**Background**
Makers of wafer-processing tools hold their coolant at a set temperature with a recirculating chiller. The chiller needs an open control unit, with a processor and its interface electronics, in its electrical box. The unit reads the sensors and drives the refrigerant valves.

**Goals**
- Drive four stepping valves at once. Each has 12 V, 46 ohm coils, two on at a time.
- Draw no more than 50 W from 24 V DC.
- Isolate the valve and contact circuits from the supply.
- Let a technician disable any one valve drive by hand.
- Allow exchange with a screwdriver, with every fixing reached from the left or from above.

**Constraints**
- 2,000 units a year. Mid-priced: cost matters, but a stopped tool costs more.
- At most 165 mm across, 200 mm front to back and 65 mm above the panel. At most 0.8 kg.
- The panel's left edge is folded down 25 mm, with a 3 mm outside radius. The edge has two M4 threads 100 mm apart, 10.5 mm below the panel face. The panel has two more, 100 mm apart, 134 mm from the edge face and 19 mm further back than the first pair.
- Harnesses are fixed. From the left: four 6-pole valve plugs (4.2 mm pitch), two 12-pole and two 8-pole sensor plugs (3.81 mm). From above, at the right: 12-pole power (3.81 mm), 12-pole contacts and 4-pole relays (4.2 mm).
- A plug can need 60 N to push home. The unit may yield 2 mm at most.
- Solder-side leads stay 3 mm or more from the metal of the mount.
- Cable screens are earthed to the panel.
- Air at 0 to 50 °C. The cabinet keeps out dust and water.
- We assemble and test electronics ourselves. Outside firms supply machining, castings, mouldings, sheet work, magnetics, extrusions, cables, finishing and catalogue parts.

# The design

**What the plugs and valves demand**

Eight plugs arrive from the left. A valve socket with its screw ears is 23.8 mm long, so four take 95 mm. The sensor sockets take 2 × 30.5 + 2 × 22.9 = 107 mm. In one row that is 202 mm, more than the 200 mm allowed before any gaps.

The valves set the power. I regulate each coil at 0.22 A, under the 0.26 A that 12 V would drive through 46 ohms. Eight coils on a 16 V rail take 8 × 0.22 × 16 = 28 W. With conversion losses and the logic, the unit draws 42 W, or 1.75 A at 24 V.

**Two boards, one above the other**

The circuit needs two boards of 125 × 155 mm, or 38,750 mm² in all. The whole permitted footprint is 33,000 mm², so a single board fails on area as well as on edge length. I stack them, with sensor sockets on the lower left edge and valve sockets above.

The processor goes below and the supply and drives go on top. The other way round, the upright power, contact and relay sockets would be covered, and most of the heat (about 19 W at full load, an estimate to be tested) would be released between the boards.

The gap is 20 mm. The sensor sockets stand 14.4 mm high and the valve sockets' screw heads hang 2.4 mm below the upper board, which leaves 3.2 mm. An 18 mm gap would leave 1.2 mm.

**Getting screws past the sockets**

Screws in the plate's left margin would lie under the plugs. So the bracket's left side bends down over the panel's folded edge and takes two M4 screws from the left, below the sockets. Two more go in from above through the right margin, beside the boards. Pushing a plug in from the left presses this flange against the panel edge, so the screws carry only its tipping moment.

The bracket is 1.5 mm DC01 steel, laser-cut and bent, with an inside radius of one thickness and a notch where the two bends meet. It weighs about 0.36 kg: 30,500 mm² × 1.5 mm × 7.85 g/cm³. A 2 mm sheet would add 0.12 kg and use up the mass limit. Aluminium would save 0.24 kg that the brief does not ask for. The rear edge carries an upturned flange. Paint protects the steel, and the seats of the feet and cabinet screws stay bare for earthing.

**Holding the boards apart and together**

Five steel feet, 5 mm high, are clinched into the plate with their shanks just short of its underside, so it lies flat on the panel. Solder tails reach 1.6 mm below the board and clear the plate by 3.4 mm. A 4 mm foot would leave 2.4 mm.

Four brass posts set the gap, because nylon under a screw creeps. The rear left post stands 5 mm further in. Without that offset, the post and corner holes would also line up with the upper board turned half round.

At each corner an M3 × 30 screw runs through a nylon collar, both boards and a nylon spacer into a foot. The collar's spigot passes through the upper board and grips the spacer, so neither is loose when the board is lowered. The screw engages 30 − 2.5 − 1.6 − 20 − 1.6 = 4.3 mm of thread. Without the collar's 2.5 mm floor its tip would come out under the plate.

**Keeping the right edge from bowing**

The contact socket sits 44 mm from the rear corner screw on a free edge of 145 mm. I treat the right half of the board as a beam 62.5 mm wide and 1.6 mm thick, with a modulus of 20 GPa. Under 60 N it sags about 6.4 mm. A nylon standoff on the fifth foot, 17 mm from the socket's centre, cuts that to about 0.4 mm. The power socket then becomes the worst place, at about 1.2 mm.

A plug pulled out as hard would lift a loose edge by the same 6.4 mm, so an M3 × 8 screw from above ties the board to the standoff. The tied edge rises 0.4 mm. The standoff then pulls on the plate with about 51 N, between two cabinet screws 100 mm apart. Taken as a steel strip 40 mm wide, the plate lifts by 51 × 44² × 56² / (3 × 210,000 × 11.25 × 100) = 0.4 mm, which makes about 0.8 mm in all.

The power plug lifts more. Pulled as hard, it raises the board by 1.2 mm and draws on the front corner foot with 60 × 59 / 84 = 42 N, 40 mm in front of a cabinet screw. The panel keeps the plate flat behind that screw, so the same strip lifts by 42 × 40³ / (3 × 210,000 × 11.25) = 0.4 mm there, which makes about 1.6 mm at most.

**Joining the two circuits**

A ribbon cable would need fitting by hand in a closed gap. I use a 32-pole stacking pair at the rear edge instead. Its keyed nose travels 3 mm into the shroud before the contacts meet. The housings stop 0.5 mm apart, so the posts set the gap and not the connector.

**Two separate supplies**

One transformer with two outputs would regulate only one of them, and the valve load swings from nothing to 28 W. So valves and logic each get their own.

The valve transformer uses bought E25 ferrite halves, gapped to 180 nH, with eight turns on each winding: 180 nH × 8² = 11.5 µH. At 200 kHz, 32 W from 24 V averages 3.3 A over an on-time of 41%, and half the ripple adds 2.1 A. The 5.4 A peak gives 11.5 µH × 5.4 A / (8 × 41 mm²) = 0.19 T, well below saturation. The logic transformer has 30 and 24 turns on a smaller core, which is pressed and fired to order.

Both bobbins are phenolic, moulded round their pins, because a thermoplastic could let the pins shift while the windings are soldered. The small transformer stands in a moulded PBT cradle that screens its leads.

The large transformer's switch loses 0.7 W. It is screwed to a black anodised extrusion, 25 mm high, with two solder pins. About 22 cm² of exposed surface at 8 W/m²K gives a 40 K rise, so about 90 °C in 50 °C air. That would burn a hand reaching in for a jumper, and the capacitor beside the extrusion leaves no room for a guard. A yellow label, 24 × 12 mm, therefore lies beside the second jumper, on a patch of board kept free of parts. It bears the hot-surface sign and tells the technician to switch off and let the extrusion cool first.

**Tooling and bought parts**

At 2,000 a year, laser cutting and bending need no press tool. There are 8,000 spacers and 8,000 collars a year, which justifies simple two-part moulds. Both boards are 1.6 mm FR4.

Sockets, link, feet, posts, standoff, screws, capacitors, choke, resettable fuse, transistor, headers, jumpers and the blank label, which we print, are catalogue parts. Each valve drive has a three-pin header whose jumper enables it; pulling the jumper off disables that drive.

**Building it up**

1. Wind the bobbins, then glue and tape the cores.
2. Screw the switch to its heat sink.
3. Fit the upper board. Screw down the valve sockets before soldering, so the joints are not strained afterwards. Stick on the warning label, then press the collars into the spacers.
4. Fit the lower board's sockets and screw the posts to it.
5. Clinch the feet, lay the lower board on them and fix it with the standoff.
6. Plug the upper board onto the link, screw it to the posts, drive the standoff's screw lightly, and drive the four long screws lightly, with thread lock.

**Check against the brief**

- Size: met. It is 146 mm across the sensor sockets and bracket (limit 165), 180 mm front to back (200) and 54.7 mm above the panel (65).
- Mass: met, 0.68 kg against 0.8 kg: bracket 0.36, bare boards 0.12, all else about 0.2.
- Four valves at once: not shown. 0.22 A is 16% below the coils' current at 12 V, so the torque must be checked against the valve's data and tested.
- Supply: 42 W against 50 W by calculation; to be tested with all valves stepping.
- Isolation: the valve transformer's separate windings, and optocouplers that aren't in the model yet, are to provide it; to be tested.
- Disabling a valve drive: one jumper each; to be tested with the finished circuit.
- Panel threads and access: met. The holes are drawn at the brief's 100, 10.5, 134 and 19 mm. The 5 mm holes leave 0.5 mm of play all round an M4 screw, and an 8 mm screw head clears the boards' right edge by 1 mm.
- Harnesses: met, one matching socket for each plug.
- Plug force: about 1.2 mm at the power socket against 2 mm when pushing, and about 1.6 mm there and 0.8 mm at the contact socket when the plugs are pulled as hard; both sockets are to be tested both ways. The give under the eight plugs from the left has still to be worked out.
- Leads to mount: met, 5 − 1.6 = 3.4 mm against 3 mm.
- Screen earthing: to be tested through the feet and bare seats, also after the nylon that clamps the board to the feet has crept.
- 50 °C air: to be tested. The heat sink's 1.3 mm fin gaps may cool less well than I assume; if so, it needs fewer fins or more height.
- Cost: not costed.

**Weak spots**

- The heat sink gets hot enough to burn and has a warning but no guard. This stays open: before release the extrusion must grow until it runs cool enough to touch, or the capacitor must move to make room for a guard.
- The post screws' heads clear the plate by only 1.4 mm, so no copper may lie under them.
- The corner screws and the standoff's screw clamp nylon and cannot be tightened hard.
- Both supplies need a loaded bench test before release.

design.py (build123d, millimetres) builds the pieces and their assembly, and ends with product, the parts list, where each made piece names the folder of its shop programs. Its other words: joins: how the copies of a body hold; order: each copy with the way it comes from, and how far; stands: false if it is held, hung or bolted down; mounted: what a wall, door or bench holds; part_of: the larger machine; yearly: how many are made in a year; spec: the ratings, loads, sizes and flows of such a product.

FILE: design.py
"""Chiller controller: a processor board and a valve interface board, stacked on a steel bracket."""
from collections import namedtuple
from math import atan2, copysign, cos, degrees, hypot, radians, sin, sqrt

from build123d import *


FROM_FLOOR = (Align.CENTER, Align.CENTER, Align.MIN)
FROM_TOP = (Align.CENTER, Align.CENTER, Align.MAX)

# Boards; all places are measured from their front left corner
BOARD_W, BOARD_L, BOARD_T, BOARD_GAP = 125, 155, 1.6, 20
INSET, POST_INSET, M3_HOLE = 5, 17.5, 3.2
POST_KEY = 5  # the rear left post stands further in, so that the boards go together one way only
CORNERS = [(x, y) for y in (INSET, BOARD_L - INSET) for x in (INSET, BOARD_W - INSET)]
POSTS = [(x, y) for y, key in ((INSET, 0), (BOARD_L - INSET, POST_KEY)) for x in (POST_INSET + key, BOARD_W - POST_INSET)]
SUPPORT_AT = (BOARD_W - INSET, 89)  # a standoff on a fifth foot, screwed to both boards, takes the input socket's plugging force both ways
TAIL = 3.2  # solder tails, from the board's part side

# Bracket
PLATE_W, PLATE_L, SHEET, BEND_R, FLANGE, CLIP = 141, 180, 1.5, 1.5, 20, 3
MARGIN = (5.5, 10)  # the boards' corner on the plate
RELIEF, RELIEF_R = 8, 4  # notch where the two bends meet
# The plate lies flat on the cabinet's panel, with the inside of the side flange against the panel's folded edge. Two M4 screws
# go in from the left, under the sockets, and two from above, beside the boards
MOUNT_D, MOUNT_PITCH, MOUNT_EDGE, MOUNT_FRONT = 5, 100, 8, 55
PLATE_MOUNTS = [(PLATE_W - MARGIN[0], MOUNT_FRONT + n * MOUNT_PITCH) for n in range(2)]
FOOT_PLACES = CORNERS + [SUPPORT_AT]
FOOT_H, FOOT_HOLE, FOOT_SHANK = 5, 4.2, 4.28  # clinched shank, at the mean diameter of its knurl

# Spacers, posts and washers
SPACER_D, SPACER_BORE, DRAFT = 10, 3.4, 0.5
COLLAR_H, RECESS_D, RECESS_H = 5.5, 6, 3
SPIGOT_D, SPIGOT_IN, SPIGOT_TIGHT, SPIGOT_HOLE = 5, 3, 0.1, 5.2  # the collar grips its spacer through the interface board
POST_AF, POST_THREAD, STUD_L = 5.5, 7, 6
WASHER_T, LOCK_T = 0.5, 0.7

# White sockets: Mini-Fit Jr. faces
CELL, CELL_OPEN, CELL_DEEP, CELL_PIN, WHITE_W, WHITE_H = 4.2, 3.7, 10, 1.1, 9.6, 12.8
CELL_ROWS = (-CELL / 2, CELL / 2)
TAIL_ROWS = 5.5
CRANK = (TAIL_ROWS - CELL) / 2
VALVE_AXIS, VALVE_ROWS = 5.2, (1.1, 1.1 + TAIL_ROWS)  # axis over the board; tails behind the housing
EAR_X, EAR_H, EAR_PITCH, EAR_PILOT = -3.1, 4.2, 17.4, 2.4  # the screws come from below and form their thread in the ears
RIB_W, RIB_H, RIB_AT = 1.2, 0.5, 2.8  # polarising rib on the housing's front side
VALVES = [(6.5, 23 + 36.3 * n) for n in range(4)]
EARS = [(x + EAR_X, y + side * EAR_PITCH / 2) for x, y in VALVES for side in (-1, 1)]
INPUT_AT, RELAY_AT = (117.2, 106), (117.2, 132)

# Black sockets: Dynamic D-3100 pitches; the tabs are drawn square, and the latch windows and X and Y keys are left off
TAB_PITCH, TAB_ROWS, TAB, TAB_H = 3.81, 5.08, 0.8, 14.5
BLACK_W, BLACK_H, BLACK_DEEP, BLACK_WALL = 14.4, 20.5, 15, 1.1
SENSOR_ROWS = (1.5, 5.3)
LEG_X, LEG_W, LEG_T = -7, 1.1, 0.6  # a soldered hold-down leg under each end of the angled ones
POWER_AT = (115.8, 30)
PROBES = [(10, 33), (10, 96.5)]
TRANSMITTERS = [(11.5, 64.5), (11.5, 125)]

# Board link: half-pitch stacking pair with tails in four staggered rows. The socket's nose enters the plug's keyed shroud
# before the two rows of contacts meet
LINK_AT, LINK_L, LINK_W, LINK_PLUG_H = (90, 150), 27, 8, 15
LINK_POLES, LINK_PITCH, LINK_ROWS, LINK_PIN, LINK_PIN_H = 16, 1.27, 1.9, 0.4, 4
SHROUD_DEEP, SHROUD_WALL, SHROUD_KEY, SHROUD_PLAY, LEAD_IN = 7, 1.2, 1.5, 0.1, 0.6
LINK_PLAY = 0.5  # between the housings: the posts set the boards' gap
LINK_SOCKET_H = BOARD_GAP - LINK_PLUG_H - LINK_PLAY

# Flyback transformers: E core (length, half height, thickness, window, centre leg, yoke), bobbin (depth below and on top, span of the pins)
# and windings (radii from the tube outward, wires)
Former = namedtuple("Former", "length half thick window leg yoke depth crown span radii wires")
LARGE = Former(25.4, 9.6, 6.4, 19, 6.4, 3.2, 18, 18, 15, (5.7, 7.1, 8.7, 8.9), (1.2, 1.2))
SMALL = Former(20, 6, 5.4, 14.6, 4.8, 2.4, 19.5, 16, 11.4, (4.8, 5.8, 6.9, 7), (0.3, 0.35))
CHEEK, STAND, CORE_GAP, TAPE_T, COIL_PIN = 1.2, 2.2, 0.3, 0.15, 0.8
CORE_PLAY, WINDOW_PLAY, YOKE_PLAY = 0.2, 0.25, 0.3  # a side, in and round the bobbin: fired ferrite scatters by 2%
SLOT_X, SLOT_W, SLOT_ROOT, PIN_EDGE, LEAD_WRAP = 3.8, 1.4, 1.1, 1.4, 1.4
PIN_COVER = 1  # the pins are moulded in, up to this far from the winding space
LARGE_AT, SMALL_AT = (66.7, 81), (58.2, 19.4)
CRADLE, CRADLE_RIM, CRADLE_FLOOR, CRADLE_WALL, GUARD_H, GUARD_L = 25.5, 6, 3.7, 1.4, 14, 18

# Input filter, switch and capacitors
CHOKE_AT, CHOKE_AXIS, CHOKE_D, CHOKE_L, CHOKE_BAR, CHOKE_FRAME = (87.7, 19.8), 12.5, 14.6, 13.6, 4.4, 20.8
CHOKE_COIL, CHOKE_COILS, CHOKE_HUB = 3.4, (-3.3, 3.3), 7.6
FUSE_AT, FUSE_D, FUSE_T, FUSE_AXIS, LEAD = (99.8, 32.5), 11, 3.6, 8.5, 0.6
SINK_AT, SINK_W, SINK_H, SINK_WEB, FIN_T, FIN_L, WING_L, FINS = (72.5, 62.3), 15, 25, 4, 1, 3.5, 4.7, 6
SINK_PIN, SINK_PIN_HOLE, SINK_PIN_SUNK = 1.57, 1.5, 4.3  # two solder pins anchor the heat sink
SWITCH_HOLE, SWITCH_TAB, SWITCH_BORE = 18.3, 2.7, 3.2  # fully moulded TO-220F
BULK, SLIM, SLEEVE_T = (12.5, 25, 5), (6.3, 15, 2.5), 0.2  # electrolytics: diameter, height, lead pitch
VENTED_D, VENT_W, VENT_DEEP = 8, 0.4, 0.2  # cans from this size up have a scored vent
BULKS, SLIMS = [(80.3, 36.5), (83.8, 50.9), (71.3, 119.7)], [(47, 95.4), (61.2, 67.4)]

# Jumpers, one in front of each valve drive
CHANNEL_PITCH = 35.2
JUMPERS = [(32.7, 7.5, 90)] + [(35.6, 39.6 + CHANNEL_PITCH * n, 0) for n in range(3)]  # x, y, turn
JUMPER_PITCH, JUMPER_PIN, PIN_TIGHT, HEADER_H, JUMPER_H = 2.54, 0.64, 0.02, 2.5, 3.5
LABEL, LABEL_AT = (24, 12, 0.15), (51, 39.5)  # hot-surface warning; no parts may stand under it


def pin_rows(poles, pitch, rows):
    return [(x, (n - (poles - 1) / 2) * pitch) for x in rows for n in range(poles)]


def coil_pins(size):
    return [(x * size.span / 2, y * (size.depth / 2 - PIN_EDGE)) for y in (-1, 1) for x in (-1, 1)]


def hold_downs(poles):
    return pin_rows(2, (poles + 1) * TAB_PITCH, [LEG_X])


# Solder tails of each part in the order of its poles, and the board's drill for them
Land = namedtuple("Land", "pins drill")
VALVE_LAND = Land(pin_rows(3, CELL, VALVE_ROWS), 1.8)
INPUT_LAND, RELAY_LAND = (Land(pin_rows(poles, CELL, (-TAIL_ROWS / 2, TAIL_ROWS / 2)), 1.4) for poles in (6, 2))
POWER_LAND = Land(pin_rows(6, TAB_PITCH, (-TAB_ROWS / 2, TAB_ROWS / 2)), 1.4)
PROBE_LAND, TRANSMITTER_LAND = (Land(pin_rows(poles, TAB_PITCH, SENSOR_ROWS) + hold_downs(poles), 1.4) for poles in (6, 4))
LINK_LAND = Land([((n - (LINK_POLES - 1) / 2) * LINK_PITCH, (row + n % 2 - 1.5) * LINK_ROWS) for n in range(LINK_POLES) for row in (0, 2)], 0.8)
LARGE_LAND, SMALL_LAND = Land(coil_pins(LARGE), 1.1), Land(coil_pins(SMALL), 1.1)
CHOKE_LAND, CHOKE_ROWS = Land([(-5, 0), (5, 0)], 0.9), (-6.5, 6.5)
FUSE_LAND = Land(pin_rows(2, 5.1, (0,)), 0.9)
SWITCH_LAND = Land([(n * 2.54, -2.9) for n in (-1, 0, 1)], 1.1)
SINK_LAND = Land([(x, SINK_WEB / 2) for x in (-4.1, 4.1)], 1.9)
BULK_LAND, SLIM_LAND = (Land([(pitch / 2, 0), (-pitch / 2, 0)], 0.9) for _, _, pitch in (BULK, SLIM))
JUMPER_LAND = Land(pin_rows(3, JUMPER_PITCH, (0,)), 1.1)

# Land, x, y and turn of each of these parts on its board
INTERFACE_PARTS = {
    "J1": (POWER_LAND, *POWER_AT, 0), "J2": (INPUT_LAND, *INPUT_AT, 0), "J3": (RELAY_LAND, *RELAY_AT, 0),
    "J4": (LINK_LAND, *LINK_AT, 0), "T1": (LARGE_LAND, *LARGE_AT, 0), "T2": (SMALL_LAND, *SMALL_AT, 90),
    "F1": (FUSE_LAND, *FUSE_AT, 0), "Q1": (SWITCH_LAND, *SINK_AT, 0), "HS1": (SINK_LAND, *SINK_AT, 0),
    **{f"L{n}": (CHOKE_LAND, CHOKE_AT[0], CHOKE_AT[1] + row, 0) for n, row in enumerate(CHOKE_ROWS, 1)},
    **{f"C{n}": (BULK_LAND, *at, 0) for n, at in enumerate(BULKS, 1)},
    **{f"C{n}": (SLIM_LAND, *at, 0) for n, at in enumerate(SLIMS, 4)},
    **{f"J{n}": (VALVE_LAND, *at, 0) for n, at in enumerate(VALVES, 5)},
    **{f"J{n}": (JUMPER_LAND, *at) for n, at in enumerate(JUMPERS, 9)}}
PROCESSOR_PARTS = {
    "J1": (LINK_LAND, *LINK_AT, 0),
    **{f"J{n}": (PROBE_LAND, *at, 0) for n, at in enumerate(PROBES, 2)},
    **{f"J{n}": (TRANSMITTER_LAND, *at, 0) for n, at in enumerate(TRANSMITTERS, 4)}}


def on_board(x, y, turn=0):
    return Location((x, y, 0), turn)


# Bracket, boards and what holds them

def make_bracket():
    """The origin is the front left corner of the plate's top face."""
    outer = BEND_R + SHEET
    with BuildPart() as bracket:
        with BuildSketch() as plate:
            Polygon((outer, 0), (PLATE_W - CLIP, 0), (PLATE_W, CLIP), (PLATE_W, PLATE_L - outer), (RELIEF, PLATE_L - outer),
                    (RELIEF, PLATE_L - RELIEF), (outer, PLATE_L - RELIEF), align=None)
            fillet(plate.vertices().sort_by_distance((RELIEF, PLATE_L - RELIEF, 0))[0], RELIEF_R)
            with Locations(MARGIN), Locations(FOOT_PLACES):
                Circle(FOOT_HOLE / 2, mode=Mode.SUBTRACT)
            with Locations(PLATE_MOUNTS):
                Circle(MOUNT_D / 2, mode=Mode.SUBTRACT)
        extrude(amount=-SHEET)
        side = Plane((0, PLATE_L - RELIEF, 0), x_dir=(1, 0, 0), z_dir=(0, -1, 0))
        rear = Plane((RELIEF, PLATE_L, -SHEET), x_dir=(0, -1, 0), z_dir=(1, 0, 0))
        for plane, length in ((side, PLATE_L - RELIEF), (rear, PLATE_W - RELIEF)):
            with BuildSketch(plane):
                with Locations((outer, -outer)):
                    Circle(outer)
                    Circle(BEND_R, mode=Mode.SUBTRACT)
                    Rectangle(outer, outer, align=(Align.MAX, Align.MIN), mode=Mode.INTERSECT)
                with Locations((0, -FLANGE)):
                    Rectangle(SHEET, FLANGE - outer, align=Align.MIN)
            extrude(amount=length)
        with Locations([Location((0, (PLATE_L - RELIEF + end * MOUNT_PITCH) / 2, MOUNT_EDGE - FLANGE), (0, -90, 0)) for end in (-1, 1)]):
            Hole(MOUNT_D / 2, SHEET)
        chamfer(bracket.edges().filter_by(Axis.Y).group_by(Axis.Z)[-1], CLIP)
    return bracket.part


def bare_board(parts, screws, spigots=()):
    """With the holes for screws and for parts that are pieces of their own; vias and other holes are left off"""
    with BuildPart() as board:
        with BuildSketch():
            Rectangle(BOARD_W, BOARD_L, align=Align.MIN)
            holes = [(screws, M3_HOLE)] + [([at], SPIGOT_HOLE) for at in spigots]
            holes += [([on_board(*place) * Pos(pin) for pin in land.pins], land.drill) for land, *place in parts.values()]
            for places, d in holes:
                with Locations(places):
                    Circle(d / 2, mode=Mode.SUBTRACT)
        extrude(amount=BOARD_T)
    return board.part


def make_interface_board():
    return bare_board(INTERFACE_PARTS, POSTS + EARS + [SUPPORT_AT], CORNERS)


def make_processor_board():
    return bare_board(PROCESSOR_PARTS, POSTS + FOOT_PLACES)


def make_spacer():
    """Drafted both ways from the parting at its middle; either end takes the collar's spigot."""
    half, seat, deep = BOARD_GAP / 2, (SPIGOT_D - SPIGOT_TIGHT) / 2, SPIGOT_IN + 0.5
    lean = half * sin(radians(DRAFT + 0.1))
    with BuildPart() as spacer:
        with BuildSketch(Plane.XZ):
            Polygon((SPACER_BORE / 2, 0), (SPACER_D / 2, 0), (SPACER_D / 2 - lean, half), (seat + 0.3, half), (seat, half - 0.3),
                    (seat, half - deep), (SPACER_BORE / 2 + lean, half - deep), align=None)
        revolve()
        mirror(about=Plane.XY)
    return spacer.part


def make_collar():
    with BuildPart() as collar:
        with BuildSketch():
            Circle(SPACER_D / 2)
        extrude(amount=COLLAR_H, taper=2 * DRAFT)
        fillet(collar.edges().sort_by(Axis.Z)[-1], 0.5)
        with BuildSketch(Plane.XY.offset(COLLAR_H)):
            Circle(RECESS_D / 2)
        extrude(amount=-RECESS_H, taper=2 * DRAFT, mode=Mode.SUBTRACT)
        Cylinder(SPIGOT_D / 2, BOARD_T + SPIGOT_IN, align=FROM_TOP)
        Hole(SPACER_BORE / 2)
    return collar.part


def make_post(stud=False):
    """M3 in both ends, or with an M3 stud below."""
    with BuildPart() as post:
        with BuildSketch():
            RegularPolygon(POST_AF / 2, 6, major_radius=False)
        extrude(amount=BOARD_GAP)
        with Locations((0, 0, BOARD_GAP)):
            Hole(1.5, POST_THREAD)
        if stud:
            Cylinder(1.5, STUD_L, align=FROM_TOP)
        else:
            Cylinder(1.5, POST_THREAD, align=FROM_FLOOR, mode=Mode.SUBTRACT)
    return post.part


def make_foot():
    with BuildPart() as foot:
        with BuildSketch():
            RegularPolygon(POST_AF / 2, 6, major_radius=False, rotation=30)
        extrude(amount=FOOT_H)
        Cylinder(FOOT_SHANK / 2, SHEET - 0.1, align=FROM_TOP)
        Hole(1.5)
    return foot.part


def make_screw(length):
    """M3, ISO 7045 pan head with a cross recess."""
    d, head_d, head_h = 3, 5.6, 2.4
    with BuildPart() as screw:
        Cylinder(head_d / 2, head_h, align=FROM_FLOOR)
        fillet(screw.edges().sort_by(Axis.Z)[-1], head_h / 2)
        Cylinder(d / 2, length, align=FROM_TOP)
        chamfer(screw.edges().sort_by(Axis.Z)[0], 0.35)
        for plane in (Plane.XZ, Plane.YZ):
            with BuildSketch(plane):
                Polygon((-d / 2, head_h), (-d / 8, head_h / 3), (d / 8, head_h / 3), (d / 2, head_h), align=None)
            extrude(amount=d / 9, both=True, mode=Mode.SUBTRACT)
    return screw.part


def make_ring(bore, outside, height):
    with BuildPart() as ring:
        Cylinder(outside / 2, height, align=FROM_FLOOR)
        Hole(bore / 2)
    return ring.part


# Transformers; the origin is the middle of the bobbin, or of the pair of cores

def coil_height(size):
    return 2 * (size.half - size.yoke - WINDOW_PLAY - CHEEK)


def pin_sunk(size):
    return size.half - coil_height(size) / 2 - PIN_COVER


def make_bobbin(size):
    width, inner = size.window - 2 * WINDOW_PLAY, coil_height(size) / 2
    with BuildPart() as bobbin:
        with BuildSketch(Plane.YZ):  # cheek, drafted for the side slides
            Polygon((0, inner), (size.depth / 2, inner + 0.1), (size.depth / 2, inner + CHEEK), (-size.depth / 2, inner + CHEEK),
                    (-size.depth / 2, inner + 0.1), align=None)
        extrude(amount=width / 2, both=True)
        with BuildSketch(Plane.XY.offset(inner + CHEEK)):  # rails beside the yoke
            Rectangle(width, size.depth)
            Rectangle(width, size.thick + 2 * YOKE_PLAY, mode=Mode.SUBTRACT)
        extrude(amount=size.yoke + WINDOW_PLAY, taper=2 * DRAFT)
        with BuildSketch(Plane.XY.offset(size.half)):  # lead slots
            with GridLocations(2 * SLOT_X, size.depth, 2, 2):
                Rectangle(SLOT_W, size.depth - size.thick - 2 * SLOT_ROOT)
            with GridLocations(0, size.depth, 1, 2):
                Rectangle(SLOT_W, size.depth - 2 * size.radii[1])
        extrude(amount=inner - size.half, taper=2 * DRAFT, mode=Mode.SUBTRACT)
        Cylinder(size.radii[0], inner + CHEEK, align=FROM_FLOOR)
        with BuildSketch():
            Rectangle(size.leg + 2 * CORE_PLAY, size.thick + 2 * CORE_PLAY)
        extrude(amount=inner + CHEEK, taper=-DRAFT - 0.1, mode=Mode.SUBTRACT)
        mirror(about=Plane.XY)
        split(bisect_by=Plane.XY.offset(size.half - CHEEK), keep=Keep.BOTTOM)
        with BuildSketch(Plane.XY.offset(size.half)):
            with GridLocations(0, size.crown + size.depth, 1, 2):
                Rectangle(size.length, size.depth)
        extrude(amount=inner - size.half, taper=2 * DRAFT, mode=Mode.SUBTRACT)
        with BuildSketch(Plane.XY.offset(-size.half)):  # stand-offs
            with GridLocations(SLOT_X, size.depth - 2 * PIN_EDGE, 2, 2):
                Circle(0.9)
        extrude(amount=-STAND, taper=2 * DRAFT)
        with Locations([(x, y, -size.half) for x, y in coil_pins(size)]):
            Cylinder(COIL_PIN / 2, pin_sunk(size), align=FROM_FLOOR, mode=Mode.SUBTRACT)
    return bobbin.part


def make_core(size):
    """One E half, legs down; the centre leg is ground short for the gap."""
    with BuildPart() as core:
        with BuildSketch(Plane.XZ):
            Rectangle(size.length, size.half, align=(Align.CENTER, Align.MIN))
            Rectangle(size.window, size.half - size.yoke, align=(Align.CENTER, Align.MIN), mode=Mode.SUBTRACT)
            with Locations((0, size.half)):
                Rectangle(size.leg, size.half - CORE_GAP / 2, align=(Align.CENTER, Align.MAX))
        extrude(amount=size.thick / 2, both=True)
    return core.part


def make_winding(size, layer):
    """Layer 0 is the primary, 1 the secondary; both ends run down the slots and are wrapped on their pins."""
    inside, outside = size.radii[layer:layer + 2]
    wire, low = size.wires[layer], -size.half - STAND / 2
    with BuildPart() as winding:
        Cylinder(outside, coil_height(size))
        Hole(inside)
        for pin_x, pin_y in coil_pins(size)[2 * layer:2 * layer + 2]:
            x, y = copysign(SLOT_X, pin_x), copysign(sqrt((outside - 0.6 * wire) ** 2 - SLOT_X ** 2), pin_y)
            with Locations((x, y, low - 0.6 * wire)):
                Cylinder(wire / 2, -low, align=FROM_FLOOR)
            with BuildSketch(Plane((x, y, low), z_dir=(pin_x - x, pin_y - y, 0))):
                Circle(0.49 * wire)
            extrude(amount=hypot(pin_x - x, pin_y - y))
            with Locations((pin_x, pin_y, low)):
                Cylinder(COIL_PIN / 2 + wire, LEAD_WRAP)
                Cylinder(COIL_PIN / 2 + 0.02, LEAD_WRAP, mode=Mode.SUBTRACT)
    return winding.part


def make_wrap(size):
    with BuildPart() as wrap:
        Cylinder(size.radii[3], coil_height(size))
        Hole(size.radii[2])
    return wrap.part


def make_core_tape(size):
    with BuildPart() as tape:
        with BuildSketch(Plane.XZ):
            RectangleRounded(size.length + 2 * TAPE_T, 2 * (size.half + TAPE_T), TAPE_T)
            Rectangle(size.length, 2 * size.half, mode=Mode.SUBTRACT)
        extrude(amount=size.thick / 2, both=True)
    return tape.part


def make_pin(d, length):
    """Drawn plain; the knurl on its held end is left off"""
    with BuildPart() as pin:
        Cylinder(d / 2, length, align=FROM_FLOOR)
    return pin.part


def make_coil_pin(size, floor=0):
    return make_pin(COIL_PIN, TAIL + floor + STAND + pin_sunk(size))


def make_cradle():
    """Tray under the small transformer, with a guard wall along each row of pins."""
    web = CRADLE_FLOOR - CRADLE_WALL
    with BuildPart() as cradle:
        with BuildSketch():
            Rectangle(CRADLE, CRADLE)
        extrude(amount=GUARD_H, taper=2 * DRAFT)
        for level, amount in ((GUARD_H, CRADLE_FLOOR - GUARD_H), (0, web)):
            with BuildSketch(Plane.XY.offset(level)):
                Rectangle(CRADLE - 2 * CRADLE_WALL, CRADLE - 2 * CRADLE_WALL)
            extrude(amount=amount, taper=2 * DRAFT, mode=Mode.SUBTRACT)
        fillet(cradle.edges().filter_by(Plane.XY).filter_by_position(Axis.Z, web - 0.1, CRADLE_FLOOR + 0.1), 0.4)
        with BuildSketch(Plane.XY.offset(GUARD_H)):
            Rectangle(CRADLE - 2 * CRADLE_WALL, 2 * CRADLE)
            with Locations((0, -GUARD_L)):
                Rectangle(2 * CRADLE, CRADLE)
        extrude(amount=CRADLE_RIM - GUARD_H, taper=2 * DRAFT, mode=Mode.SUBTRACT)
        with Locations([(y, x) for x, y in coil_pins(SMALL)]):
            Hole(SMALL_LAND.drill / 2)
    return cradle.part


# Heat sink, switch and input filter

def make_heat_sink():
    """The TO-220 seat is the face y = 0; tap and screw run out into a wider gap between the middle fins."""
    with BuildPart() as sink:
        with BuildSketch() as profile:
            Rectangle(SINK_W, SINK_WEB, align=(Align.CENTER, Align.MIN))
            with Locations([(n * (SINK_W - FIN_T) / FINS, 0) for n in range(-FINS // 2, FINS // 2 + 1) if n]):
                Rectangle(FIN_T, SINK_WEB + FIN_L, align=(Align.CENTER, Align.MIN))
            with GridLocations(SINK_W - FIN_T, 0, 2, 1):
                Rectangle(FIN_T, WING_L, align=(Align.CENTER, Align.MAX))
            fillet(profile.vertices(), 0.4)
        extrude(amount=SINK_H)
        with Locations(Location((0, 0, SWITCH_HOLE), (90, 0, 0))):
            Hole(1.5)
        with Locations(SINK_LAND.pins):
            Cylinder(SINK_PIN_HOLE / 2, SINK_PIN_SUNK + 0.6, align=FROM_FLOOR, mode=Mode.SUBTRACT)
    return sink.part


def make_switch():
    """TO-220F, its back on y = 0."""
    top, shoulder, bottom, thick = SWITCH_HOLE + 3.2, SWITCH_HOLE - 3.4, SWITCH_HOLE - 12.6, 4.6
    with BuildPart() as switch:
        with BuildSketch(Plane.YZ):
            Polygon((0, bottom), (0, top), (-SWITCH_TAB, top), (-SWITCH_TAB, shoulder), (-thick, shoulder), (-thick, bottom), align=None)
        extrude(amount=5, both=True)
        with Locations(Location((0, 0, SWITCH_HOLE), (90, 0, 0))):
            Hole(SWITCH_BORE / 2)
        with Locations([(x, y, bottom) for x, y in SWITCH_LAND.pins]):
            Box(LEAD, LEAD, bottom + TAIL, align=FROM_TOP)
    return switch.part


def make_fuse():
    with BuildPart() as fuse:
        with Locations((0, 0, FUSE_AXIS)):
            Cylinder(FUSE_D / 2, FUSE_T, rotation=(0, 90, 0))
        fillet(fuse.edges().filter_by(GeomType.CIRCLE), 1.7)
        with Locations([(x, y, FUSE_AXIS) for x, y in FUSE_LAND.pins]):
            Cylinder(0.9, FUSE_AXIS, align=FROM_TOP)
            Cylinder(LEAD / 2, FUSE_AXIS + TAIL, align=FROM_TOP)
    return fuse.part


def make_capacitor(d, height, pitch):
    with BuildPart() as can:
        Cylinder(d / 2 - SLEEVE_T, height - SLEEVE_T, align=FROM_FLOOR)
        fillet(can.edges().sort_by(Axis.Z)[-1], 0.5)
        if d >= VENTED_D:
            with Locations((0, 0, height - SLEEVE_T)), PolarLocations(0, 2, angular_range=180):
                Box(0.6 * d, VENT_W, VENT_DEEP, align=FROM_TOP, mode=Mode.SUBTRACT)
        with GridLocations(pitch, 0, 2, 1):
            Cylinder(LEAD / 2, TAIL, align=FROM_TOP)
    return can.part


def make_sleeve(d, height, pitch):
    """The insulating tube that is shrunk over a can and its shoulder."""
    can = make_capacitor(d, height, pitch)
    with BuildPart() as sleeve:
        Cylinder(d / 2, height, align=FROM_FLOOR)
        fillet(sleeve.edges().sort_by(Axis.Z)[-1], 0.5 + SLEEVE_T)
        Hole(0.35 * d)
        add(can, mode=Mode.SUBTRACT)
    return sleeve.part


def make_choke_core():
    top = CHOKE_AXIS + CHOKE_BAR / 2
    with BuildPart() as core:
        with BuildSketch(Plane.YZ):
            with Locations((0, top)):
                RectangleRounded(CHOKE_FRAME, top - 0.7, 1, align=(Align.CENTER, Align.MAX))
            with Locations((0, top - CHOKE_BAR)):
                Rectangle(CHOKE_L + 0.4, (CHOKE_D - CHOKE_BAR) / 2 + 0.4, align=(Align.CENTER, Align.MAX), mode=Mode.SUBTRACT)
        extrude(amount=CHOKE_BAR / 2, both=True)
    return core.part


def make_choke_base():
    core = make_choke_core()
    with BuildPart() as base:
        Box(15, CHOKE_FRAME - 2, 8, align=FROM_FLOOR)
        with Locations((0, 0, CHOKE_AXIS)):
            Cylinder(CHOKE_D / 2 + 0.2, CHOKE_L + 0.4, rotation=(90, 0, 0), mode=Mode.SUBTRACT)
        add(core, mode=Mode.SUBTRACT)
        with Locations([(0, row) for row in CHOKE_ROWS]), Locations(CHOKE_LAND.pins):
            Cylinder(LEAD / 2, TAIL, align=FROM_TOP)
    return base.part


def make_choke_former():
    """Spool round the core's bar, along z; the pips on its ends spin it for winding."""
    with BuildPart() as former:
        Cylinder(CHOKE_D / 2, CHOKE_L - 1.2)
        with PolarLocations(CHOKE_D / 2 - 2, 10):
            Cylinder(0.8, CHOKE_L)
        with BuildSketch(Plane.XZ):
            with Locations([(CHOKE_D / 2, z) for z in CHOKE_COILS]):
                Rectangle(CHOKE_D - CHOKE_HUB, CHOKE_COIL)
            with Locations((CHOKE_D / 2, 0)):
                Rectangle(2, 0.8)
        revolve(mode=Mode.SUBTRACT)
        Box(CHOKE_BAR, CHOKE_BAR, CHOKE_L, mode=Mode.SUBTRACT)
    return former.part


# Sockets

def make_contact(across, height):
    with BuildPart() as contact:
        with Locations((0, 0, -TAIL)):
            Box(across, across, height + TAIL, align=FROM_FLOOR)
    return contact.part


def make_cranked_contact():
    """The blade stands beside its round tail, toward -x."""
    with BuildPart() as contact:
        with Locations((0, 0, -TAIL)):
            Cylinder(0.5, TAIL + 2, align=FROM_FLOOR)
        with Locations((-CRANK, 0, CELL_DEEP)):
            Box(CELL_PIN, CELL_PIN, CELL_DEEP - 0.5, align=FROM_TOP)
    return contact.part


def make_bent_contact(across, height, reach):
    """It rises from its tail and points along -x."""
    with BuildPart() as contact:
        with BuildLine(Plane.XZ):
            FilletPolyline((0, -TAIL), (0, height), (-reach, height), radius=across)
        with BuildSketch(Plane.XY.offset(-TAIL)):
            Rectangle(across, across)
        sweep()
    return contact.part


def make_white_socket(poles):
    """Upright housing with keyed cells and a latch ramp on +x."""
    cells, length = pin_rows(poles, CELL, CELL_ROWS), poles * CELL + 1.2
    with BuildPart() as socket:
        Box(WHITE_W, length, WHITE_H, align=FROM_FLOOR)
        with Locations((-RIB_AT, -length / 2)):
            Box(RIB_W, 2 * RIB_H, WHITE_H, align=FROM_FLOOR)
        with BuildSketch(Plane.XY.offset(WHITE_H)) as mouths:
            for n, cell in enumerate(cells):
                with Locations(cell):
                    Rectangle(CELL_OPEN, CELL_OPEN)
                if ((n % poles + 1) // 2 + n // poles) % 2:
                    chamfer(mouths.vertices(Select.LAST).group_by(Axis.X)[0], 0.9)
        extrude(amount=-CELL_DEEP, mode=Mode.SUBTRACT)
        with Locations(cells):
            Box(CELL_PIN + 2 * CRANK + 0.1, CELL_PIN, WHITE_H, mode=Mode.SUBTRACT)
        with BuildSketch(Plane.XZ):
            with Locations((WHITE_W / 2, WHITE_H - 1)):
                Polygon((0, 0), (0, -3.2), (1.4, -3.2), (1.4, -2.4), align=None)
        extrude(amount=1.7, both=True)
    return socket.part


def make_valve_socket():
    housing = Location((0, 0, VALVE_AXIS), (0, -90, 0)) * make_white_socket(3)
    side = housing.bounding_box().max.Y
    with BuildPart() as socket:
        add(housing)
        with Locations((EAR_X, 0)):
            with GridLocations(0, 2 * side + 5, 1, 2):
                Box(-2 * EAR_X, 5, EAR_H, align=FROM_FLOOR)
            with GridLocations(0, EAR_PITCH, 1, 2):
                Hole(EAR_PILOT / 2)
        with GridLocations(0, 2 * side - 1, 1, 2):  # ribs that it stands on
            Box(WHITE_H - 2, 1, VALVE_AXIS - WHITE_W / 2, align=(Align.MAX, Align.CENTER, Align.MIN))
    return socket.part


def make_black_socket(poles):
    """Upright shroud with guide ribs between the poles and one thick end that keys the plug."""
    length = (poles + 2) * TAB_PITCH
    with BuildPart() as socket:
        Box(BLACK_W, length, BLACK_H, align=FROM_FLOOR)
        fillet(socket.edges().filter_by(Axis.Z), 0.5)
        with BuildSketch(Plane.XY.offset(BLACK_H)):
            with Locations((0, -1)):
                Rectangle(BLACK_W - 2 * BLACK_WALL, length - 2 * BLACK_WALL - 2)
            with GridLocations(BLACK_W - 2 * BLACK_WALL, TAB_PITCH, 2, poles - 1):
                Rectangle(1.8, 0.9, mode=Mode.SUBTRACT)
        extrude(amount=-BLACK_DEEP, mode=Mode.SUBTRACT)
        with GridLocations(TAB_ROWS, TAB_PITCH, 2, poles):
            Box(TAB, TAB, BLACK_H, mode=Mode.SUBTRACT)
    return socket.part


def make_sensor_socket(poles):
    """The black shroud on its side, with bent contacts and two hold-down legs."""
    shroud = Location((0, 0, BLACK_W / 2), (0, -90, 0)) * make_black_socket(poles)
    contacts = [make_bent_contact(TAB, (BLACK_W + row * TAB_ROWS) / 2, x + TAB_H) for x, row in zip(SENSOR_ROWS, (-1, 1))]
    with BuildPart() as socket:
        add(shroud)
        for x, contact in zip(SENSOR_ROWS, contacts):
            with Locations(pin_rows(poles, TAB_PITCH, [x])):
                add(contact)
        with Locations(hold_downs(poles)):
            Box(LEG_W, LEG_T, TAIL, align=FROM_TOP)
    return socket.part


def link_outline(play):
    """The shroud's opening; two cut corners key it."""
    with BuildSketch() as outline:
        Rectangle(LINK_L - 2 * (SHROUD_WALL + play), LINK_W - 2 * (SHROUD_WALL + play))
        chamfer(outline.vertices().group_by(Axis.Y)[0], SHROUD_KEY)
    return outline.sketch


def make_link_plug():
    opening = Pos(0, 0, LINK_PLUG_H) * link_outline(0)
    with BuildPart() as plug:
        Box(LINK_L, LINK_W, LINK_PLUG_H, align=FROM_FLOOR)
        extrude(opening, amount=-SHROUD_DEEP, mode=Mode.SUBTRACT)
        chamfer(plug.faces().sort_by(Axis.Z)[-1].inner_wires().edges(), LEAD_IN)
        with Locations((0, 0, LINK_PLUG_H - SHROUD_DEEP)), GridLocations(LINK_PITCH, LINK_ROWS, LINK_POLES, 2):
            Box(LINK_PIN, LINK_PIN, LINK_PIN_H, align=FROM_FLOOR)
        with Locations(LINK_LAND.pins):
            Box(LINK_PIN, LINK_PIN, TAIL, align=FROM_TOP)
    return plug.part


def make_link_socket():
    """The nose hangs below z = 0."""
    nose = link_outline(SHROUD_PLAY)
    with BuildPart() as socket:
        Box(LINK_L, LINK_W, LINK_SOCKET_H, align=FROM_FLOOR)
        extrude(nose, amount=-SHROUD_DEEP)
        chamfer(socket.edges().group_by(Axis.Z)[0], LEAD_IN)
        with Locations((0, 0, -SHROUD_DEEP)), GridLocations(LINK_PITCH, LINK_ROWS, LINK_POLES, 2):
            Box(LINK_PIN, LINK_PIN, LINK_PIN_H, align=FROM_FLOOR, mode=Mode.SUBTRACT)
            Cone(0.55, 0.1, LEAD_IN, align=FROM_FLOOR, mode=Mode.SUBTRACT)
        with Locations(LINK_LAND.pins):
            Box(LINK_PIN, LINK_PIN, LINK_SOCKET_H + TAIL, align=FROM_FLOOR)
    return socket.part


def make_jumper_block(poles, height):
    hole = JUMPER_PIN - PIN_TIGHT
    with BuildPart() as block:
        Box(2.5, poles * JUMPER_PITCH, height, align=FROM_FLOOR)
        with GridLocations(0, JUMPER_PITCH, 1, poles):
            Box(hole, hole, 2 * height, mode=Mode.SUBTRACT)
    return block.part


def make_label():
    """Drawn without its print"""
    with BuildPart() as label:
        Box(*LABEL, align=FROM_FLOOR)
    return label.part

LEAN = atan2(FLANGE - SHEET, PLATE_W - SHEET)
PLATE = Location((0, 0, FLANGE * cos(LEAN) + SHEET * sin(LEAN)), (0, degrees(LEAN), 0))
FEET = PLATE * Pos(MARGIN)
LOWER = FEET * Pos(0, 0, FOOT_H + BOARD_T)  # part side of the processor board
UPPER = LOWER * Pos(0, 0, BOARD_GAP + BOARD_T)  # part side of the interface board
UNDER = Pos(0, 0, -BOARD_T) * Rot(180, 0, 0)
LOW_SEATS, TOP_SEATS = [LOWER * Pos(at) * UNDER for at in POSTS], [UPPER * Pos(at) for at in POSTS]
TAB_SEAT = UPPER * Pos(SINK_AT) * Location((0, -SWITCH_TAB, SWITCH_HOLE), (90, 0, 0))
LARGE_SEAT, SMALL_SEAT = UPPER * on_board(*INTERFACE_PARTS["T1"][1:]), UPPER * on_board(*INTERFACE_PARTS["T2"][1:])
LARGE_MID, SMALL_MID = LARGE_SEAT * Pos(0, 0, STAND + LARGE.half), SMALL_SEAT * Pos(0, 0, CRADLE_FLOOR + STAND + SMALL.half)
ON_CHEEK = Pos(0, 0, -WINDOW_PLAY)  # the upper core is glued to the bobbin, the lower one hangs clear of it
CHOKE_SPOOL = UPPER * Location((*CHOKE_AT, CHOKE_AXIS), (90, 0, 0))

if __name__ == "__main__":
    foot, spacer, collar, post = make_foot(), make_spacer(), make_collar(), make_post()
    corner_screw, short_screw = make_screw(30), make_screw(8)
    washer, lock_washer = make_ring(3.2, 6, WASHER_T), make_ring(3.1, 5.6, LOCK_T)
    valve_socket, probe_socket, transmitter_socket = make_valve_socket(), make_sensor_socket(6), make_sensor_socket(4)
    low_contact, high_contact = (make_bent_contact(CELL_PIN, VALVE_AXIS + z, x + CELL_DEEP) for x, z in zip(VALVE_ROWS, CELL_ROWS))
    cell_contact, tab_contact, header_pin = make_cranked_contact(), make_contact(TAB, TAB_H), make_contact(JUMPER_PIN, HEADER_H + JUMPER_H)
    header, shunt = make_jumper_block(3, HEADER_H), make_jumper_block(2, JUMPER_H)
    large_core, small_core = make_core(LARGE), make_core(SMALL)
    large_pin, small_pin = make_coil_pin(LARGE), make_coil_pin(SMALL, CRADLE_FLOOR)
    sink_pin = make_pin(SINK_PIN, TAIL + SINK_PIN_SUNK)
    bulk, bulk_sleeve, slim, slim_sleeve = make_capacitor(*BULK), make_sleeve(*BULK), make_capacitor(*SLIM), make_sleeve(*SLIM)
    choke_coil = make_ring(CHOKE_HUB, CHOKE_D - 1.6, CHOKE_COIL)
    assembly = Compound(children=[
        PLATE * make_bracket(),  # Bracket-1
        *[FEET * Pos(at) * foot for at in FOOT_PLACES],  # Foot
        LOWER * Pos(0, 0, -BOARD_T) * make_processor_board(),  # Processor board-1
        UPPER * Pos(0, 0, -BOARD_T) * make_interface_board(),  # Interface board-1
        *[LOWER * Pos(*at, BOARD_GAP / 2) * spacer for at in CORNERS],  # Spacer
        *[UPPER * Pos(at) * collar for at in CORNERS],  # Collar
        *[UPPER * Pos(*at, COLLAR_H - RECESS_H) * corner_screw for at in CORNERS],  # Corner screw
        *[LOWER * Pos(at) * post for at in POSTS],  # Post
        LOWER * Pos(SUPPORT_AT) * make_post(stud=True),  # Standoff-1
        *[seat * washer for seat in LOW_SEATS + TOP_SEATS],  # Washer
        *[seat * Pos(0, 0, WASHER_T) * lock_washer for seat in LOW_SEATS + TOP_SEATS],  # Lock washer
        *[seat * Pos(0, 0, WASHER_T + LOCK_T) * short_screw for seat in LOW_SEATS + TOP_SEATS],  # Post screw
        UPPER * Pos(SUPPORT_AT) * washer,  # Washer-9
        UPPER * Pos(*SUPPORT_AT, WASHER_T) * short_screw,  # Post screw-9
        *[LOWER * Pos(at) * probe_socket for at in PROBES],  # Probe socket
        *[LOWER * Pos(at) * transmitter_socket for at in TRANSMITTERS],  # Transmitter socket
        LOWER * Pos(LINK_AT) * make_link_plug(),  # Link plug-1
        LOWER * Pos(*LINK_AT, LINK_PLUG_H + LINK_PLAY) * make_link_socket(),  # Link socket-1
        *[UPPER * Pos(at) * valve_socket for at in VALVES],  # Valve socket
        *[UPPER * Pos(at) * Pos(pin) * low_contact for at in VALVES for pin in VALVE_LAND.pins[:3]],  # Lower valve contact
        *[UPPER * Pos(at) * Pos(pin) * high_contact for at in VALVES for pin in VALVE_LAND.pins[3:]],  # Upper valve contact
        *[UPPER * Pos(at) * UNDER * short_screw for at in EARS],  # Ear screw
        UPPER * Pos(POWER_AT) * make_black_socket(6),  # Power socket-1
        *[UPPER * Pos(POWER_AT) * Pos(pin) * tab_contact for pin in POWER_LAND.pins],  # Power contact
        UPPER * Pos(INPUT_AT) * make_white_socket(6),  # Input socket-1
        *[UPPER * Pos(INPUT_AT) * on_board(x, y, 180 * (x < 0)) * cell_contact for x, y in INPUT_LAND.pins],  # Input contact
        UPPER * Pos(RELAY_AT) * make_white_socket(2),  # Relay socket-1
        *[UPPER * Pos(RELAY_AT) * on_board(x, y, 180 * (x < 0)) * cell_contact for x, y in RELAY_LAND.pins],  # Relay contact
        *[UPPER * on_board(*at) * header for at in JUMPERS],  # Header
        *[UPPER * on_board(*at) * Pos(pin) * header_pin for at in JUMPERS for pin in JUMPER_LAND.pins],  # Header pin
        *[UPPER * on_board(*at) * Pos(0, -JUMPER_PITCH / 2, HEADER_H) * shunt for at in JUMPERS],  # Jumper
        UPPER * Pos(LABEL_AT) * make_label(),  # Warning label-1
        *[UPPER * Pos(at) * bulk for at in BULKS[:2]],  # Bulk capacitor
        UPPER * Pos(BULKS[2]) * bulk,  # Rail capacitor-1
        *[UPPER * Pos(at) * bulk_sleeve for at in BULKS[:2]],  # Brown bulk sleeve
        UPPER * Pos(BULKS[2]) * bulk_sleeve,  # Black rail sleeve-1
        *[UPPER * Pos(at) * slim for at in SLIMS],  # Slim capacitor
        UPPER * Pos(SLIMS[0]) * slim_sleeve,  # Brown slim sleeve-1
        UPPER * Pos(SLIMS[1]) * slim_sleeve,  # Black slim sleeve-1
        UPPER * Pos(FUSE_AT) * make_fuse(),  # Resettable fuse-1
        UPPER * Pos(CHOKE_AT) * make_choke_base(),  # Choke base-1
        UPPER * Pos(CHOKE_AT) * make_choke_core(),  # Choke core-1
        CHOKE_SPOOL * make_choke_former(),  # Choke former-1
        *[CHOKE_SPOOL * Pos(0, 0, z - CHOKE_COIL / 2) * choke_coil for z in CHOKE_COILS],  # Choke winding
        UPPER * Pos(SINK_AT) * make_heat_sink(),  # Heat sink-1
        *[UPPER * Pos(SINK_AT) * Pos(*at, -TAIL) * sink_pin for at in SINK_LAND.pins],  # Sink pin
        UPPER * Pos(SINK_AT) * make_switch(),  # Power transistor-1
        TAB_SEAT * lock_washer,  # Lock washer-9
        TAB_SEAT * Pos(0, 0, LOCK_T) * short_screw,  # Sink screw-1
        LARGE_MID * make_bobbin(LARGE),  # Large bobbin-1
        *[LARGE_SEAT * Pos(*at, -TAIL) * large_pin for at in LARGE_LAND.pins],  # Large bobbin pin
        LARGE_MID * make_winding(LARGE, 0),  # Large primary-1
        LARGE_MID * make_winding(LARGE, 1),  # Large secondary-1
        LARGE_MID * make_wrap(LARGE),  # Large wrap-1
        *[LARGE_MID * ON_CHEEK * Rot(turn, 0, 0) * large_core for turn in (0, 180)],  # Large core
        LARGE_MID * ON_CHEEK * make_core_tape(LARGE),  # Large core tape-1
        UPPER * Pos(SMALL_AT) * make_cradle(),  # Cradle-1
        SMALL_MID * make_bobbin(SMALL),  # Small bobbin-1
        *[SMALL_SEAT * Pos(*at, -TAIL) * small_pin for at in SMALL_LAND.pins],  # Small bobbin pin
        SMALL_MID * make_winding(SMALL, 0),  # Small primary-1
        SMALL_MID * make_winding(SMALL, 1),  # Small secondary-1
        SMALL_MID * make_wrap(SMALL),  # Small wrap-1
        *[SMALL_MID * ON_CHEEK * Rot(turn, 0, 0) * small_core for turn in (0, 180)],  # Small core
        SMALL_MID * ON_CHEEK * make_core_tape(SMALL),  # Small core tape-1
    ])

UP, DOWN, FRONT = [sin(LEAN), 0, cos(LEAN)], [-sin(LEAN), 0, -cos(LEAN)], [0, -1, 0]
WHITE, BLACK, NYLON, FERRITE = "#f1e6d6 plastic", "#18191c plastic", "#e0d9aa plastic", "#26282c plastic"
# Connectors on top of the interface board: catalogue name, finish, copies, and the number of each kind of contact
CONNECTORS = {
    "Valve socket": ("Mini-Fit Jr. right-angle header 2x3 with ears, 9 A", WHITE, 4, {"Lower valve contact": 12, "Upper valve contact": 12}),
    "Power socket": ("Dynamic D-3100 upright header 2x6, X key, 250 V 8 A", BLACK, 1, {"Power contact": 12}),
    "Input socket": ("Mini-Fit Jr. upright header 2x6, 9 A", WHITE, 1, {"Input contact": 12}),
    "Relay socket": ("Mini-Fit Jr. upright header 2x2, 9 A", WHITE, 1, {"Relay contact": 4}),
    "Header": ("low-profile pin header 1x3, 2.54 pitch, 3 A", BLACK, 4, {"Header pin": 12})}
LOWER_CONNECTORS = ["Probe socket-1", "Probe socket-2", "Transmitter socket-1", "Transmitter socket-2", "Link plug-1"]
CANS = {"bulk": "electrolytic capacitor 1000 uF 50 V 105 C, 12.5 x 25", "slim": "electrolytic capacitor 47 uF 50 V 105 C, 6.3 x 15",
        "rail": "low-ESR electrolytic capacitor 1000 uF 35 V 105 C, 2.8 A ripple, 12.5 x 25"}
CAN_COPIES = ["Bulk capacitor-1", "Bulk capacitor-2", "Rail capacitor-1", "Slim capacitor-1", "Slim capacitor-2"]
SLEEVE_COPIES = ["Brown bulk sleeve-1", "Brown bulk sleeve-2", "Black rail sleeve-1", "Brown slim sleeve-1", "Black slim sleeve-1"]
CHOKE = "common-mode choke 2 x 0.2 mH 6 A"  # it carries the fuse's trip current
CHOKE_COPIES = ["Choke base-1", "Choke core-1", "Choke former-1", "Choke winding-1", "Choke winding-2"]


def copies(name, last, first=1):
    return [f"{name}-{n}" for n in range(first, last + 1)]


def contacts(name):
    return [copy for kind, count in CONNECTORS[name][3].items() for copy in copies(kind, count)]


def made(name, material, finish):
    return {name: {"folder": name.lower().replace(" ", "_"), "material": material, "finish": finish}}


def m3(male, start, end, pitch=0.5):
    return {"male": male, "d": 3, "pitch": pitch, "from": [0, 0, start], "to": [0, 0, end]}


def put(names, way=UP, travel=30):
    return {"put": names, "from": way, "travel": travel}


def transformer_pieces(size, wrap, tape):
    """Wrap and core tape are adhesive polyester tape"""
    return {**made(f"{size} bobbin", "bakelite", BLACK),
            **made(f"{size} primary", "copper winding", "copper"), **made(f"{size} secondary", "copper winding", "copper"),
            **made(f"{size} wrap", "insulation winding", wrap), **made(f"{size} core tape", "insulation winding", tape),
            f"{size} bobbin pin": {"bought": f"tinned terminal pin 0.8, knurled to 1.0, {'short' if size == 'Large' else 'long'}", "material": "phosphor bronze", "finish": "tin"}}


def transformer_joins(size):
    pins, bobbin = copies(f"{size} bobbin pin", 4), f"{size} bobbin-1"
    layers = [bobbin, f"{size} primary-1", f"{size} secondary-1", f"{size} wrap-1"]
    return [*[[bobbin, pin, "overmould"] for pin in pins], *[[pin, "Interface board-1", "solder"] for pin in pins],
            *[[pin, layers[1 + n // 2], "solder"] for n, pin in enumerate(pins)], *[[a, b, "glue"] for a, b in zip(layers, layers[1:])],
            [f"{size} core-1", f"{size} core-2", "glue"], [f"{size} core-1", bobbin, "glue"], [f"{size} core tape-1", f"{size} core-1", "glue"]]


def transformer_steps(size):
    return {"group": f"{size} transformer", "steps": [
        {"put": copies(f"{size} bobbin pin", 4)}, put([f"{size} bobbin-1"]),  # moulded round them
        *[{"put": [f"{size} {layer}-1"], "in_place": "wound"} for layer in ("primary", "secondary", "wrap")],
        put([f"{size} core-1"]), put([f"{size} core-2"], DOWN), {"put": [f"{size} core tape-1"], "in_place": "wound"}]}


product = {
    "name": "Chiller processor and interface board stack",
    "yearly": 2000,
    "part_of": "process chiller",
    "stands": False, "mounted": ["Bracket-1"],
    "pieces": {
        **made("Bracket", "steel DC01", "#a0a294 paint"),
        **made("Processor board", "FR4", "green mask"), **made("Interface board", "FR4", "green mask"),
        **made("Spacer", "PA6", NYLON), **made("Collar", "PA6", NYLON), **made("Small core", "ceramic ferrite MnZn", FERRITE),
        **made("Heat sink", "aluminium 6063-T6", "black anodised"), **made("Cradle", "PBT-GF30 V0", BLACK),
        **transformer_pieces("Large", "#c8841a plastic", "#f5b31c plastic"), **transformer_pieces("Small", "#d9cc28 plastic", "#eee23c plastic"),
        "Large core": {"bought": "ferrite core half E25/10/6, pair gapped to 180 nH", "material": "ceramic ferrite MnZn", "finish": FERRITE},
        "Post": {"bought": "hexagon standoff M3x20, female both ends", "material": "brass C360", "finish": "nickel",
                 "threads": [m3(False, 0, POST_THREAD), m3(False, BOARD_GAP, BOARD_GAP - POST_THREAD)]},
        "Standoff": {"bought": "nylon hexagon standoff M3x20, male and female", "material": "PA6", "finish": NYLON,
                     "threads": [m3(True, 0, -STUD_L), m3(False, BOARD_GAP, BOARD_GAP - POST_THREAD)]},
        "Foot": {"bought": "self-clinching hexagon spacer M3x5, shank knurled to 4.4", "material": "steel", "finish": "nickel",
                 "threads": [m3(False, FOOT_H, 0.1 - SHEET)]},
        "Corner screw": {"bought": "ISO7045 M3x30", "finish": "nickel"},
        "Post screw": {"bought": "ISO7045 M3x8", "finish": "brass"}, "Sink screw": {"bought": "ISO7045 M3x8", "finish": "brass"},
        "Washer": {"bought": "small washer ISO 7092 M3", "material": "steel", "finish": "brass"},
        "Lock washer": {"bought": "lock washer DIN 7980 M3", "material": "steel", "finish": "brass"},
        "Ear screw": {"bought": "thread-forming pan head screw for plastics 3x8, blunt tip", "material": "steel", "finish": "nickel",
                      "threads": [m3(True, 0, -8, pitch=-1.1)]},
        **{name: {"bought": sold, "material": "PA6" if finish == WHITE else "PBT-GF30 V0", "finish": finish} for name, (sold, finish, _, _) in CONNECTORS.items()},
        **{kind: {"bought": sold, "material": "brass C260", "finish": "tin" if finish == WHITE else "gold"}
           for sold, finish, _, kinds in CONNECTORS.values() for kind in kinds},
        # These five are drawn in one with their gilt copper-alloy contacts
        "Probe socket": {"bought": "Dynamic D-3100 right-angle header 2x6, Y key, 250 V 8 A", "material": "PBT-GF30 V0", "finish": BLACK},
        "Transmitter socket": {"bought": "Dynamic D-3100 right-angle header 2x4, 250 V 8 A", "material": "PBT-GF30 V0", "finish": BLACK},
        "Link plug": {"bought": "half-pitch board stacking header, 32 poles, 0.5 A", "material": "PPS-GF40", "finish": "#b08f62 plastic"},
        "Link socket": {"bought": "half-pitch board stacking receptacle, 32 poles, 0.5 A", "material": "PPS-GF40", "finish": "#b08f62 plastic"},
        "Jumper": {"bought": "low-profile jumper shunt, 2.54 pitch, 3 A", "material": "PBT-GF30", "finish": BLACK},
        "Warning label": {"bought": "yellow self-adhesive polyester label 24 x 12, blank for printing", "material": "PET", "finish": "#f5c400 plastic"},
        **{f"{size.title()} capacitor": {"bought": sold, "finish": "aluminium", "grams": 1 if size == "slim" else 5} for size, sold in CANS.items()},
        **{f"{shade} {size} sleeve": {"bought": sold, "material": "PET", "finish": finish}
           for size, sold in CANS.items() for shade, finish in (("Brown", "#35201f plastic"), ("Black", BLACK))
           if f"{shade} {size} sleeve-1" in SLEEVE_COPIES},
        "Resettable fuse": {"bought": "PTC resettable fuse 32 V 3 A, trip 6 A, 125 C grade", "finish": "#e09a22 plastic", "grams": 1},
        "Power transistor": {"bought": "MOSFET IPA180N10N3, TO-220F, 0.7 W", "finish": BLACK, "grams": 2},
        "Sink pin": {"bought": "tinned heat-sink solder pin 1.57, knurled to 1.7", "material": "steel", "finish": "tin"},
        "Choke base": {"bought": CHOKE, "material": "PBT-GF30", "finish": BLACK}, "Choke core": {"bought": CHOKE, "material": "ceramic ferrite MnZn", "finish": "#1d2a3c plastic"},
        "Choke former": {"bought": CHOKE, "material": "PBT-GF30", "finish": "#f4efe9 plastic"}, "Choke winding": {"bought": CHOKE, "material": "copper", "finish": "copper"}},
    "joins": [
        *[[foot, "Bracket-1", "press"] for foot in copies("Foot", 5)],  # clinched: the sheet flows into the knurl
        *[[pin, *to] for pin in copies("Sink pin", 2) for to in (("Heat sink-1", "press"), ("Interface board-1", "solder"))],
        *[[contact, "Interface board-1", "solder"] for name in CONNECTORS for contact in contacts(name)],
        *[[f"Jumper-{n}", f"Header pin-{3 * n - k}", "press"] for n in range(1, 5) for k in (1, 2)],  # sprung contacts that pull off by hand
        # Soldered by their leads; the choke's are drawn as part of its base
        *[[part, "Interface board-1", "solder"] for part in ("Resettable fuse-1", "Choke base-1", "Power transistor-1", "Link socket-1", *CAN_COPIES)],
        *[[part, "Processor board-1", "solder"] for part in LOWER_CONNECTORS],
        *[[f"Collar-{n}", f"Spacer-{n}", "press"] for n in range(1, 5)],
        # The corner screws clamp nylon: they are tightened lightly and held by removable thread lock
        *[[f"Corner screw-{n}", f"Foot-{n}", "glue"] for n in range(1, 5)],
        *transformer_joins("Large"), *transformer_joins("Small"), ["Cradle-1", "Small bobbin-1", "glue"],
        ["Warning label-1", "Interface board-1", "glue"]],
    "order": [
        transformer_steps("Large"), transformer_steps("Small"),
        {"group": "power stage", "steps": [
            {"put": ["Heat sink-1"]}, put(copies("Sink pin", 2), DOWN), *[put([part], FRONT) for part in ("Power transistor-1", "Lock washer-9", "Sink screw-1")]]},
        {"group": "interface", "steps": [  # the ear screws are tightened before soldering
            {"put": ["Interface board-1"]}, *[put(copies(name, count) + contacts(name)) for name, (_, _, count, _) in CONNECTORS.items()],
            put(copies("Ear screw", 8), DOWN), put(["Resettable fuse-1"]), put(CHOKE_COPIES), put(CAN_COPIES + SLEEVE_COPIES),
            put(["Cradle-1"]), put(["@Small transformer"]), put(["@Large transformer"]), put(["@power stage"]),
            put(["Link socket-1"], DOWN), put(["Warning label-1"]), put(copies("Jumper", 4)), put(copies("Collar", 4)), put(copies("Spacer", 4), DOWN)]},
        {"group": "stack", "steps": [
            {"put": ["Processor board-1"]}, put(LOWER_CONNECTORS), put(copies("Post", 4)),
            *[put(copies(name, 4), DOWN) for name in ("Washer", "Lock washer", "Post screw")]]},
        {"put": ["Bracket-1"]}, put(copies("Foot", 5)), put(["@stack"]), put(["Standoff-1"]), put(["@interface"]),
        *[put(copies(name, 8, 5)) for name in ("Washer", "Lock washer", "Post screw")],
        put(["Washer-9"]), put(["Post screw-9"]),  # into the standoff
        put(copies("Corner screw", 4), travel=40)],
    "spec": {"volts": 24, "watts": 42, "range_c": [0, 50], "grams": 680, "mates": [
        ["Bracket-1", f"holes {MOUNT_PITCH}"], ["Input socket-1", "Mini-Fit 2x6"], ["Relay socket-1", "Mini-Fit 2x2"],
        *[[socket, "Mini-Fit 2x3"] for socket in copies("Valve socket", 4)],
        *[[socket, "Dynamic D-3100 2x6"] for socket in ("Power socket-1", *copies("Probe socket", 2))],
        *[[socket, "Dynamic D-3100 2x4"] for socket in copies("Transmitter socket", 2)]]},
}
